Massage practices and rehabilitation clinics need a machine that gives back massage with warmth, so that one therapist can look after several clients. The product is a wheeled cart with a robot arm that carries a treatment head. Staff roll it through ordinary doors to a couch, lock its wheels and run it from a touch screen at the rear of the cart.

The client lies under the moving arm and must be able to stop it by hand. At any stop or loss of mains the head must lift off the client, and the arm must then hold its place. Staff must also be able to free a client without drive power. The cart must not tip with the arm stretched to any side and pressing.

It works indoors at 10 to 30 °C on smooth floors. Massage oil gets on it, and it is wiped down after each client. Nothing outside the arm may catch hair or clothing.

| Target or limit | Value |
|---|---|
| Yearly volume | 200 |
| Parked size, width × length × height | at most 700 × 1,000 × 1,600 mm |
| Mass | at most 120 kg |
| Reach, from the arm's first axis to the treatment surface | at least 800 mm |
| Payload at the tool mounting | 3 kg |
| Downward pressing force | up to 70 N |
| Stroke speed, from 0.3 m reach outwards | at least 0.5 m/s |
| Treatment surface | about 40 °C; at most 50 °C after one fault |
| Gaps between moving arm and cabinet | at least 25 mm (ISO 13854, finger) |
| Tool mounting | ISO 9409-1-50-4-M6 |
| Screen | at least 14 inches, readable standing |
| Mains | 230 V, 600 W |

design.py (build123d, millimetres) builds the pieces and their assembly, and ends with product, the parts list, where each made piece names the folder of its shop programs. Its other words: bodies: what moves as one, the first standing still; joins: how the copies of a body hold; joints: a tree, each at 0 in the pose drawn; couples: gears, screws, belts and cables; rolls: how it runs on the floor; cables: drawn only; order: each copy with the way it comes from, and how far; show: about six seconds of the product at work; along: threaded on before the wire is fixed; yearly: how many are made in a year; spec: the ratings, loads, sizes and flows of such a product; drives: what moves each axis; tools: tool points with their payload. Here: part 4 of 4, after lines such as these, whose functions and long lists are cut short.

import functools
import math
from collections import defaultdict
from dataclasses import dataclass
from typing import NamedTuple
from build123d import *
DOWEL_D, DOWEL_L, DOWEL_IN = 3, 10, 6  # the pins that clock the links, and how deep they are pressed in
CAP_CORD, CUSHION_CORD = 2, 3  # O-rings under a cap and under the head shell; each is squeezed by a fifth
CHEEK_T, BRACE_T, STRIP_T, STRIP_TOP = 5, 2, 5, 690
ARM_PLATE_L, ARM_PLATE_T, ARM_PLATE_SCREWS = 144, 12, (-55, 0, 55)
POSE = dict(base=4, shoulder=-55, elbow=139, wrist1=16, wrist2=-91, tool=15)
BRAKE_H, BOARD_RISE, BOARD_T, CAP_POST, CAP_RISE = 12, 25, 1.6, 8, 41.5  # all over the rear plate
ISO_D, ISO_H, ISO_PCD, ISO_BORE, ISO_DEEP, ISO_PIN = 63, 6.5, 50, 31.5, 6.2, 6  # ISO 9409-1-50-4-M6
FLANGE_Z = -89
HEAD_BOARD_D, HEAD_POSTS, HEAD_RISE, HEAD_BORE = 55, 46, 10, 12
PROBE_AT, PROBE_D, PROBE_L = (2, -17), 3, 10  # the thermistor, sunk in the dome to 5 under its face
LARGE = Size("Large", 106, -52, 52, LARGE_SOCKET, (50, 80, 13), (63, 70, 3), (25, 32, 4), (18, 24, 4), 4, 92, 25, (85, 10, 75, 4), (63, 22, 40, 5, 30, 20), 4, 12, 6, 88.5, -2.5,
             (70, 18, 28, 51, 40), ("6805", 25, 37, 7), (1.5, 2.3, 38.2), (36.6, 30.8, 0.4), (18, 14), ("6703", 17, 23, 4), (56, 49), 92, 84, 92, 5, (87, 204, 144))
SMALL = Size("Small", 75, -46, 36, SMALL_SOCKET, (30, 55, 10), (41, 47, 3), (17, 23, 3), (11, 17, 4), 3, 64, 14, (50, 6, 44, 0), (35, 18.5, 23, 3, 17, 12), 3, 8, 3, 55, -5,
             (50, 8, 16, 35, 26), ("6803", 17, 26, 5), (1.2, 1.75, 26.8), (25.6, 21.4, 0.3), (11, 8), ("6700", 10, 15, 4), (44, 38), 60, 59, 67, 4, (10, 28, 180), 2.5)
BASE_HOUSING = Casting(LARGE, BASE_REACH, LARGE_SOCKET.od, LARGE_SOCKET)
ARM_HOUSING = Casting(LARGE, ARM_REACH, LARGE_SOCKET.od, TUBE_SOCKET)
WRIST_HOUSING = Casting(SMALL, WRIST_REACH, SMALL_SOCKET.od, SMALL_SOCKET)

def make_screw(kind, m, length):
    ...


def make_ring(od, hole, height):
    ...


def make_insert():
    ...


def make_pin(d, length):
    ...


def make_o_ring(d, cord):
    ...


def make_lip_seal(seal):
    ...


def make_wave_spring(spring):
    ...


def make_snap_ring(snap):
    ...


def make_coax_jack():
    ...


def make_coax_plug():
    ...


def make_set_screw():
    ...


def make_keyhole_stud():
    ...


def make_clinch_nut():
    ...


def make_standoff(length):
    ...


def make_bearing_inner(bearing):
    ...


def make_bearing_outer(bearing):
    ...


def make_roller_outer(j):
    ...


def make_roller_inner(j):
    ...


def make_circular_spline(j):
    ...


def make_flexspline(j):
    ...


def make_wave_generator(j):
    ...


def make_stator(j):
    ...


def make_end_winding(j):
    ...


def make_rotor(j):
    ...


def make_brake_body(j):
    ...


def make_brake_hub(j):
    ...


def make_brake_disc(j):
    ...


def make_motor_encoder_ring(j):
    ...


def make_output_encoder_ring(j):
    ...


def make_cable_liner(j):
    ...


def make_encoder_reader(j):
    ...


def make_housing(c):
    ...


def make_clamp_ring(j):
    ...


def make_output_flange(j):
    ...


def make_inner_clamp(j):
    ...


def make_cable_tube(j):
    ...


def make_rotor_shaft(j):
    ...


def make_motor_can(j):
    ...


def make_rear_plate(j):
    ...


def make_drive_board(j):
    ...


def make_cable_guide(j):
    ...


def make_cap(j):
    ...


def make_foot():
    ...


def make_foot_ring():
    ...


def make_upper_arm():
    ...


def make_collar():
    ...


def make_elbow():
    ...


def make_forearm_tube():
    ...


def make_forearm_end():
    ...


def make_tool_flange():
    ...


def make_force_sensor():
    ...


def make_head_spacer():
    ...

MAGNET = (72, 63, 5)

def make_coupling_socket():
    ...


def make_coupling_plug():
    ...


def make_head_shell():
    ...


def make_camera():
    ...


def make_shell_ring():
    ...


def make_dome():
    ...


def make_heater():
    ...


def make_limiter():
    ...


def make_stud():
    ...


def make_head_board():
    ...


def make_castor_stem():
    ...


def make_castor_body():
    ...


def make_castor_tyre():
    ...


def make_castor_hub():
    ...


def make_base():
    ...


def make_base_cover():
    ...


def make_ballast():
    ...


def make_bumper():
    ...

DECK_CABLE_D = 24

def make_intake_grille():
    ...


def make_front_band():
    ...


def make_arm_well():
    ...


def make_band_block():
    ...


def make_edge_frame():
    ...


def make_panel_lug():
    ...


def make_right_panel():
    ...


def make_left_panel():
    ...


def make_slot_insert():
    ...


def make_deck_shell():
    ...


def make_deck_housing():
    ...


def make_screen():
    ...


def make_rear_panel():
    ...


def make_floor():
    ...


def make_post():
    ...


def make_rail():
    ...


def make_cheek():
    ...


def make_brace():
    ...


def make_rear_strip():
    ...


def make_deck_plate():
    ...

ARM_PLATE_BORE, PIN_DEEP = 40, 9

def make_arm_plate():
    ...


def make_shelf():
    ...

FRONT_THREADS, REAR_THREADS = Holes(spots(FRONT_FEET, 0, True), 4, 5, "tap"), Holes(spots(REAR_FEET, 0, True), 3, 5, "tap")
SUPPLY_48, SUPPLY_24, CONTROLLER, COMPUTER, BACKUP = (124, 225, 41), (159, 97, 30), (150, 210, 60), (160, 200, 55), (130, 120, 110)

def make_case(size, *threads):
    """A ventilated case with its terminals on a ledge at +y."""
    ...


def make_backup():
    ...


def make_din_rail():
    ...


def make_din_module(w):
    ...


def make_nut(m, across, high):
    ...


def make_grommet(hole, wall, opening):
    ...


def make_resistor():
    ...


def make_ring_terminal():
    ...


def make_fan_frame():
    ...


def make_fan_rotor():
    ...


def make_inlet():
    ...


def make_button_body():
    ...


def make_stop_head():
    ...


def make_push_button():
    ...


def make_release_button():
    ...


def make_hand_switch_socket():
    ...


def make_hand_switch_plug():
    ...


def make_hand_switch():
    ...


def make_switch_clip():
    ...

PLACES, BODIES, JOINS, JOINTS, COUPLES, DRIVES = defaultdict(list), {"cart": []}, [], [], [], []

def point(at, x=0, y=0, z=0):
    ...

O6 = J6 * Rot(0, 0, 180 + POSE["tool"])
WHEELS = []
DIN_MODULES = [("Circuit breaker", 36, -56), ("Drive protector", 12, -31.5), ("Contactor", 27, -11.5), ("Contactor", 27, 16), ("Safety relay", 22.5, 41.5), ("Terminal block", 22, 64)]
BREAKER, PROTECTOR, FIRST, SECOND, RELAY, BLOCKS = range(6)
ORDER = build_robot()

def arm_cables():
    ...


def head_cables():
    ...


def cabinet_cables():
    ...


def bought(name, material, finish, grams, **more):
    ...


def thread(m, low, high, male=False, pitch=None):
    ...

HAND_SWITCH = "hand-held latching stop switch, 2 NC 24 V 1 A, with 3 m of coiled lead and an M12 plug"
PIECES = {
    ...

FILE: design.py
    "Hand switch": bought(HAND_SWITCH, "pa6", "yellow plastic", 45), "Hand switch plug": bought(HAND_SWITCH, "pa6", "black plastic", 15, threads=[thread(12, 2, -8, True, 1)]),
    "Switch clip": bought("snap clip for a 24 mm round, one M4 screw", "pa6", "black plastic", 4),
    "Button nut": bought("panel nut M22 x 1.5", "pa6", "grey plastic", 3, threads=[thread(22, 0, 5, pitch=1.5)]),
}


MASSAGE = [(0.8, -4, 39, -20, 24, 3, -40), (0.7, 4, 65, -29, 41, 6, -90), (0.8, -23, 62, -22, 44, -5, 0), (0.8, -50, 63, -29, 33, -15, 90), (0.5, -42, 74, -51, 24, -13, 90),
           (1.3, 2, 75, -51, 29, 5, -90), (1.3, 0, 0, 0, 0, 0, 0)]


def placed(piece, shape):
    return [at * shape for at in PLACES[piece]]


if __name__ == "__main__":
    assembly = Compound(children=[
        *placed("Base", make_base()),  # Base
        *placed("Arm plate", make_arm_plate()),  # Arm plate
        *placed("Trunk grommet", make_grommet(ARM_PLATE_BORE, ARM_PLATE_T, LARGE.cable)),  # Trunk grommet
        *placed("Base cover", make_base_cover()),  # Base cover
        *placed("Castor stem", make_castor_stem()),  # Castor stem
        *placed("Castor body", make_castor_body()),  # Castor body
        *placed("Castor tyre", make_castor_tyre()),  # Castor tyre
        *placed("Castor hub", make_castor_hub()),  # Castor hub
        *placed("Bumper", make_bumper()),  # Bumper
        *placed("Ballast", make_ballast()),  # Ballast
        *placed("Floor", make_floor()),  # Floor
        *placed("Post", make_post()),  # Post
        *placed("Brace", make_brace()),  # Brace
        *placed("Deck plate", make_deck_plate()),  # Deck plate
        *placed("Rail", make_rail()),  # Rail

        *placed("Cheek", make_cheek()),  # Cheek
        *placed("Rear strip", make_rear_strip()),  # Rear strip
        *placed("Grommet", make_grommet(DECK_CABLE_D, CHEEK_T, DECK_CABLE_D - 6)),  # Grommet
        *placed("Braking resistor", make_resistor()),  # Braking resistor
        *placed("Back-up unit", make_backup()),  # Back-up unit
        *placed("Earth lug", make_ring_terminal()),  # Earth lug
        *placed("Toothed washer", make_ring(8, 4.3, 0.5)),  # Toothed washer
        *placed("Front band", make_front_band()),  # Front band
        *placed("Arm well", make_arm_well()),  # Arm well
        *placed("Intake grille", make_intake_grille()),  # Intake grille
        *placed("Band block", make_band_block()),  # Band block
        *placed("Deck housing", make_deck_housing()),  # Deck housing
        *placed("Deck shell", make_deck_shell()),  # Deck shell
        *placed("Touch screen", make_screen()),  # Touch screen
        *placed("Foot ring", make_foot_ring()),  # Foot ring
        *placed("Base housing", make_housing(BASE_HOUSING)),  # Base housing
        *placed("Board standoff", make_standoff(BOARD_RISE)),  # Board standoff
        *placed("Short standoff", make_standoff(HEAD_RISE)),  # Short standoff
        *placed("Cap standoff", make_standoff(CAP_POST)),  # Cap standoff
        *placed("Arm housing", make_housing(ARM_HOUSING)),  # Arm housing
        *placed("Wrist housing", make_housing(WRIST_HOUSING)),  # Wrist housing
        *placed("Collar", make_collar()),  # Collar
        *placed("Forearm tube", make_forearm_tube()),  # Forearm tube
        *placed("Forearm end", make_forearm_end()),  # Forearm end
        *placed("Foot", make_foot()),  # Foot
        *placed("Upper arm", make_upper_arm()),  # Upper arm
        *placed("Elbow", make_elbow()),  # Elbow
        *placed("Tool flange", make_tool_flange()),  # Tool flange
        *placed("Head shell", make_head_shell()),  # Head shell
        *placed("Camera", make_camera()),  # Camera
        *placed("Dome", make_dome()),  # Dome
        *placed("Coupling socket", make_coupling_socket()),  # Coupling socket
        *placed("Coupling plug", make_coupling_plug()),  # Coupling plug
        *placed("Heater", make_heater()),  # Heater
        *placed("Thermistor", make_pin(PROBE_D, PROBE_L)),  # Thermistor
        *placed("Thermostat", make_limiter()),  # Thermostat
        *placed("Thermal cut-out", make_limiter()),  # Thermal cut-out
        *placed("Vibration motor", make_pin(20, 7)),  # Vibration motor
        *placed("Coupling magnet", make_ring(*MAGNET)),  # Coupling magnet
        *placed("Massage stud", make_stud()),  # Massage stud
        *placed("Head board", make_head_board()),  # Head board
        *placed("Shell cushion", make_o_ring(ISO_D, CUSHION_CORD)),  # Shell cushion
        *placed("Force sensor", make_force_sensor()),  # Force sensor
        *placed("Head spacer", make_head_spacer()),  # Head spacer
        *placed("Shell ring", make_shell_ring()),  # Shell ring
        *placed("Shelf", make_shelf()),  # Shelf
        *placed("Drive supply", make_case(SUPPLY_48, FRONT_THREADS)),  # Drive supply
        *placed("Control supply", make_case(SUPPLY_24, REAR_THREADS)),  # Control supply
        *placed("Arm controller", make_case(CONTROLLER, FRONT_THREADS)),  # Arm controller
        *placed("DIN rail", make_din_rail()),  # DIN rail
        *placed("Circuit breaker", make_din_module(DIN_MODULES[BREAKER][1])),  # Circuit breaker
        *placed("Drive protector", make_din_module(DIN_MODULES[PROTECTOR][1])),  # Drive protector
        *placed("Contactor", make_din_module(DIN_MODULES[FIRST][1])),  # Contactor
        *placed("Safety relay", make_din_module(DIN_MODULES[RELAY][1])),  # Safety relay
        *placed("Terminal block", make_din_module(DIN_MODULES[BLOCKS][1])),  # Terminal block
        *placed("Computer", make_case(COMPUTER, FRONT_THREADS)),  # Computer
        *placed("Head driver", make_case(SUPPLY_24, REAR_THREADS)),  # Head driver
        *placed("Edge frame", make_edge_frame()),  # Edge frame
        *placed("Panel lug", make_panel_lug()),  # Panel lug
        *placed("Keyhole stud", make_keyhole_stud()),  # Keyhole stud
        *placed("Left side panel", make_left_panel()),  # Left side panel
        *placed("Slot insert", make_slot_insert()),  # Slot insert
        *placed("Right side panel", make_right_panel()),  # Right side panel
        *placed("Rear panel", make_rear_panel()),  # Rear panel
        *placed("Mains inlet", make_inlet()),  # Mains inlet
        *placed("Fan frame", make_fan_frame()),  # Fan frame
        *placed("Fan rotor", make_fan_rotor()),  # Fan rotor
        *placed("Stop button", make_button_body()),  # Stop button
        *placed("Stop head", make_stop_head()),  # Stop head
        *placed("Start button", make_push_button()),  # Start button
        *placed("Release button", make_release_button()),  # Release button
        *placed("Hand switch socket", make_hand_switch_socket()),  # Hand switch socket
        *placed("Hand switch plug", make_hand_switch_plug()),  # Hand switch plug
        *placed("Hand switch", make_hand_switch()),  # Hand switch
        *placed("Switch clip", make_switch_clip()),  # Switch clip
        *placed("Button nut", make_nut(22, 25, 5)),  # Button nut
        *placed("Large output flange", make_output_flange(LARGE)),  # Large output flange
        *placed("Large cable tube", make_cable_tube(LARGE)),  # Large cable tube
        *placed("Large motor can", make_motor_can(LARGE)),  # Large motor can
        *placed("Large rotor shaft", make_rotor_shaft(LARGE)),  # Large rotor shaft
        *placed("Large rear plate", make_rear_plate(LARGE)),  # Large rear plate
        *placed("Large stator", make_stator(LARGE)),  # Large stator
        *placed("Large rotor", make_rotor(LARGE)),  # Large rotor
        *placed("Large wave generator", make_wave_generator(LARGE)),  # Large wave generator
        *placed("Large flexspline", make_flexspline(LARGE)),  # Large flexspline
        *placed("Large brake", make_brake_body(LARGE)),  # Large brake
        *placed("Large brake hub", make_brake_hub(LARGE)),  # Large brake hub
        *placed("Large brake disc", make_brake_disc(LARGE)),  # Large brake disc
        *placed("Large end winding", make_end_winding(LARGE)),  # Large end winding
        *placed("Large bearing inner ring", make_bearing_inner(LARGE.bearing)),  # Large bearing inner ring
        *placed("Large bearing outer ring", make_bearing_outer(LARGE.bearing)),  # Large bearing outer ring
        *placed("Large tube bearing inner ring", make_bearing_inner(LARGE.tube_bearing)),  # Large tube bearing inner ring
        *placed("Large tube bearing outer ring", make_bearing_outer(LARGE.tube_bearing)),  # Large tube bearing outer ring
        *placed("Large motor encoder ring", make_motor_encoder_ring(LARGE)),  # Large motor encoder ring
        *placed("Large output encoder ring", make_output_encoder_ring(LARGE)),  # Large output encoder ring
        *placed("Large drive board", make_drive_board(LARGE)),  # Large drive board
        *placed("Large encoder reader", make_encoder_reader(LARGE)),  # Large encoder reader
        *placed("Large cable guide", make_cable_guide(LARGE)),  # Large cable guide
        *placed("Large roller bearing outer ring", make_roller_outer(LARGE)),  # Large roller bearing outer ring
        *placed("Large roller bearing inner ring", make_roller_inner(LARGE)),  # Large roller bearing inner ring
        *placed("Large clamp ring", make_clamp_ring(LARGE)),  # Large clamp ring
        *placed("Large cable liner", make_cable_liner(LARGE)),  # Large cable liner
        *placed("Large output seal", make_lip_seal(LARGE.seal)),  # Large output seal
        *placed("Large shaft seal", make_lip_seal(LARGE.shaft_seal)),  # Large shaft seal
        *placed("Large tube seal", make_lip_seal(LARGE.tube_seal)),  # Large tube seal
        *placed("Large wave spring", make_wave_spring(LARGE.spring)),  # Large wave spring
        *placed("Large snap ring", make_snap_ring(LARGE.snap)),  # Large snap ring
        *placed("Large inner clamp", make_inner_clamp(LARGE)),  # Large inner clamp
        *placed("Large circular spline", make_circular_spline(LARGE)),  # Large circular spline
        *placed("Large cap seal", make_o_ring(LARGE.d - 5, CAP_CORD)),  # Large cap seal
        *placed("Large cap", make_cap(LARGE)),  # Large cap
        *placed("Small output flange", make_output_flange(SMALL)),  # Small output flange
        *placed("Small cable tube", make_cable_tube(SMALL)),  # Small cable tube
        *placed("Small motor can", make_motor_can(SMALL)),  # Small motor can
        *placed("Small rotor shaft", make_rotor_shaft(SMALL)),  # Small rotor shaft
        *placed("Small rear plate", make_rear_plate(SMALL)),  # Small rear plate
        *placed("Small stator", make_stator(SMALL)),  # Small stator
        *placed("Small rotor", make_rotor(SMALL)),  # Small rotor
        *placed("Small wave generator", make_wave_generator(SMALL)),  # Small wave generator
        *placed("Small flexspline", make_flexspline(SMALL)),  # Small flexspline
        *placed("Small brake", make_brake_body(SMALL)),  # Small brake
        *placed("Small brake hub", make_brake_hub(SMALL)),  # Small brake hub
        *placed("Small brake disc", make_brake_disc(SMALL)),  # Small brake disc
        *placed("Small end winding", make_end_winding(SMALL)),  # Small end winding
        *placed("Small bearing inner ring", make_bearing_inner(SMALL.bearing)),  # Small bearing inner ring
        *placed("Small bearing outer ring", make_bearing_outer(SMALL.bearing)),  # Small bearing outer ring
        *placed("Small tube bearing inner ring", make_bearing_inner(SMALL.tube_bearing)),  # Small tube bearing inner ring
        *placed("Small tube bearing outer ring", make_bearing_outer(SMALL.tube_bearing)),  # Small tube bearing outer ring
        *placed("Small motor encoder ring", make_motor_encoder_ring(SMALL)),  # Small motor encoder ring
        *placed("Small output encoder ring", make_output_encoder_ring(SMALL)),  # Small output encoder ring
        *placed("Small drive board", make_drive_board(SMALL)),  # Small drive board
        *placed("Small encoder reader", make_encoder_reader(SMALL)),  # Small encoder reader
        *placed("Small cable guide", make_cable_guide(SMALL)),  # Small cable guide
        *placed("Small roller bearing outer ring", make_roller_outer(SMALL)),  # Small roller bearing outer ring
        *placed("Small roller bearing inner ring", make_roller_inner(SMALL)),  # Small roller bearing inner ring
        *placed("Small clamp ring", make_clamp_ring(SMALL)),  # Small clamp ring
        *placed("Small cable liner", make_cable_liner(SMALL)),  # Small cable liner
        *placed("Small output seal", make_lip_seal(SMALL.seal)),  # Small output seal
        *placed("Small shaft seal", make_lip_seal(SMALL.shaft_seal)),  # Small shaft seal
        *placed("Small tube seal", make_lip_seal(SMALL.tube_seal)),  # Small tube seal
        *placed("Small wave spring", make_wave_spring(SMALL.spring)),  # Small wave spring
        *placed("Small snap ring", make_snap_ring(SMALL.snap)),  # Small snap ring
        *placed("Small inner clamp", make_inner_clamp(SMALL)),  # Small inner clamp
        *placed("Small circular spline", make_circular_spline(SMALL)),  # Small circular spline
        *placed("Small cap seal", make_o_ring(SMALL.d - 5, CAP_CORD)),  # Small cap seal
        *placed("Small cap", make_cap(SMALL)),  # Small cap
        *placed("Coax jack", make_coax_jack()),  # Coax jack
        *placed("Coax plug", make_coax_plug()),  # Coax plug
        *placed("Pin 3x10", make_pin(DOWEL_D, DOWEL_L)),  # Pin 3x10
        *placed("Pin 5x14", make_pin(5, 14)),  # Pin 5x14
        *placed("Pin 6x12", make_pin(6, 12)),  # Pin 6x12
        *placed("Nut M4", make_nut(4, 7, 3.2)),  # Nut M4
        *placed("Clinch nut M4", make_clinch_nut()),  # Clinch nut M4
        *placed("Set screw M3x4", make_set_screw()),  # Set screw M3x4
        *placed("Insert M4", make_insert()),  # Insert M4
        *placed("Button screw M4x10", make_screw("ISO7380", 4, 10)),  # Button screw M4x10
        *placed("Button screw M4x12", make_screw("ISO7380", 4, 12)),  # Button screw M4x12
        *placed("Button screw M4x6", make_screw("ISO7380", 4, 6)),  # Button screw M4x6
        *placed("Button screw M4x8", make_screw("ISO7380", 4, 8)),  # Button screw M4x8
        *placed("Cap screw M3x8", make_screw("ISO10642", 3, 8)),  # Cap screw M3x8
        *placed("Link screw M3x10", make_screw("ISO10642", 3, 10)),  # Link screw M3x10
        *placed("Link screw M4x12", make_screw("ISO10642", 4, 12)),  # Link screw M4x12
        *placed("Screw M3x12", make_screw("ISO4762", 3, 12)),  # Screw M3x12
        *placed("Screw M3x16", make_screw("ISO4762", 3, 16)),  # Screw M3x16
        *placed("Screw M3x35", make_screw("ISO4762", 3, 35)),  # Screw M3x35
        *placed("Screw M3x50", make_screw("ISO4762", 3, 50)),  # Screw M3x50
        *placed("Screw M3x6", make_screw("ISO4762", 3, 6)),  # Screw M3x6
        *placed("Screw M4x65", make_screw("ISO4762", 4, 65)),  # Screw M4x65
        *placed("Screw M6x16", make_screw("ISO4762", 6, 16)),  # Screw M6x16
        *placed("Screw M6x50", make_screw("ISO4762", 6, 50)),  # Screw M6x50
        *placed("Screw M8x20", make_screw("ISO4762", 8, 20)),  # Screw M8x20
        *placed("Steel screw M3x12", make_screw("ISO4762", 3, 12)),  # Steel screw M3x12
        *placed("Steel screw M4x16", make_screw("ISO4762", 4, 16)),  # Steel screw M4x16
        *placed("Steel screw M6x16", make_screw("ISO4762", 6, 16)),  # Steel screw M6x16
        *placed("Steel screw M6x20", make_screw("ISO4762", 6, 20)),  # Steel screw M6x20
        *placed("Steel screw M6x25", make_screw("ISO4762", 6, 25)),  # Steel screw M6x25
        *placed("Sunk screw M3x10", make_screw("ISO10642", 3, 10)),  # Sunk screw M3x10
        *placed("Sunk screw M3x8", make_screw("ISO10642", 3, 8)),  # Sunk screw M3x8
        *placed("Sunk screw M4x12", make_screw("ISO10642", 4, 12)),  # Sunk screw M4x12
        *placed("Sunk screw M8x35", make_screw("ISO10642", 8, 35)),  # Sunk screw M8x35
    ])

# Supply rails
#   230 V, 4 A: inlet with switch and fuse -> breaker -> both supplies. Earth runs to the rear panel and the floor plate, and from there to each supply and to the middle shelf.
#   48 V, 9 A, motors: drive supply -> back-up unit -> protector -> two contactors in series -> head driver, and arm controller (chopper, braking resistor) -> trunk -> the
#     bridges of the six drive boards in a chain. Nothing else feeds the bridges. The controller holds the supply to 430 W, for 600 W at the plug, and shares that out among the axes, so peak torque is there up to nearly half
#     of full speed. As far as the first wrist the trunk has two ETFE cores of 0.5 mm2 (AWG 20) a pole, and the boards pass on the full current; each wrist board has a 6.3 A fuse at its
#     inlet, and one such core a pole behind it.
#   48 V, 0.3 A, logic, live whenever the machine is on: the back-up unit's 2 A output, ahead of the contactors -> arm controller -> trunk -> each board's converter, and the
#     force sensor. Encoders and sensor so report before Start, and through every stop.
#   48 V, 0.7 A, brakes: second contactor -> arm controller -> release button's changeover, at rest -> the controller's brake output -> trunk -> the six brakes.
#   24 V, 3.5 A: control supply (6.5 A), and the back-up unit (6 A) when the mains fail -> terminal block -> controller 15 W, computer 45 W with screen 10 W and camera 2 W,
#     safety relay and contactors 9 W; the fan, 4 W, hangs on the supply's terminals.
#   24 V, 1.7 A, isolated, dead at a stop: head driver -> arm controller -> trunk -> coupling -> head board.
# Each drive board feeds its motor (three red leads; 8.2 A large and 3.4 A small, and for a second at peak torque 19 A and 5.4 A) and its brake (two white leads),
# and carries the reader of both encoder rings. The trunk has twelve poles: motor rail and return (two each), logic, brakes, CAN (boards and force sensor), and the head's
# 24 V and data pairs; it ends at the coupling. The camera has a coax of its own, in seven lengths, to the computer, which also feeds it.
# The head board feeds heater (red leads) and vibration motor, and holds the dome at 41 C by the thermistor in its face (white leads). Thermostat and cut-out are screwed to
# the dome, in series with the heater: if board or thermistor fails the dome stays under 45 C, and if the thermostat fails as well, under 50 C.
# The head presses with up to 80 N on oiled skin; where it drags more, the controller eases off, and so keeps the wrists within their rated torque.
# Safety relay: in series in both its channels lie the stop button, the client's hand switch, a mains-fail contact of the back-up unit and the controller's monitor; the
# resistor's thermal switch lies in one. The monitor opens above 120 N, when the force sensor falls silent, or when an axis meets 10 N m more than its motion and the head's
# force account for (130 N on a hand under the shoulder housing). Any of them has the controller back the arm off; 0.5 s later the relay drops both contactors, whatever
# the controller does: motors and head go dead, and the brakes close. The start button resets it, in series with the NC contact of the release button and the mirror
# contacts of both contactors, so a welded contactor bars the next start.
# The 24 V for each contactor's coil runs from the terminal block through a contact of the controller's monitor, and then through the relay. The monitor allows an axis less
# speed the nearer its output encoder is to the end of its range; if the axis is faster, both contacts open at once, without the relay's 0.5 s.
# The monitor then opens the relay's channels too, and keeps both contacts open until the relay has dropped, so only the start button can bring the power back.
# Switching off is such a loss of mains. The back-up unit signals it to the controller too, which shuts the computer down; after 60 s (2 of its 58 Wh) the unit cuts its
# battery off, and all is dead. The controller starts no session unless the unit's ready contact shows battery and fuses sound.
# The release button, while it is held, switches the brake line alone over to the back-up unit, and wakes the unit if it is off; the motors stay dead. The boards of shoulder
# and elbow then free their brakes, and the arm can be lifted off the client by hand. If it sinks they close them again, and the controller cuts the line as well.
product = {
    "name": "Body-care robot on a wheeled cabinet",
    "yearly": 200,
    "pieces": PIECES,
    "bodies": BODIES,
    "joins": JOINS,
    "joints": JOINTS,
    "couples": COUPLES,
    "drives": DRIVES,
    "tools": [{"on": "Tool flange-1", "at": point(O6, z=FLANGE_Z), "payload_kg": 3}],
    "rolls": {"along": [0, -1, 0], "wheels": WHEELS},
    "cables": arm_cables() + head_cables() + cabinet_cables(),
    "order": ORDER,
    "show": [{"move": dict(zip(POSE, angles)), "seconds": seconds} for seconds, *angles in MASSAGE],
    "spec": {"grams": 90000,
             "volts": 230, "watts": 600, "hot": {"Heater-1": 45}, "mates": [["Tool flange-1", "PCD 50"]]},
}
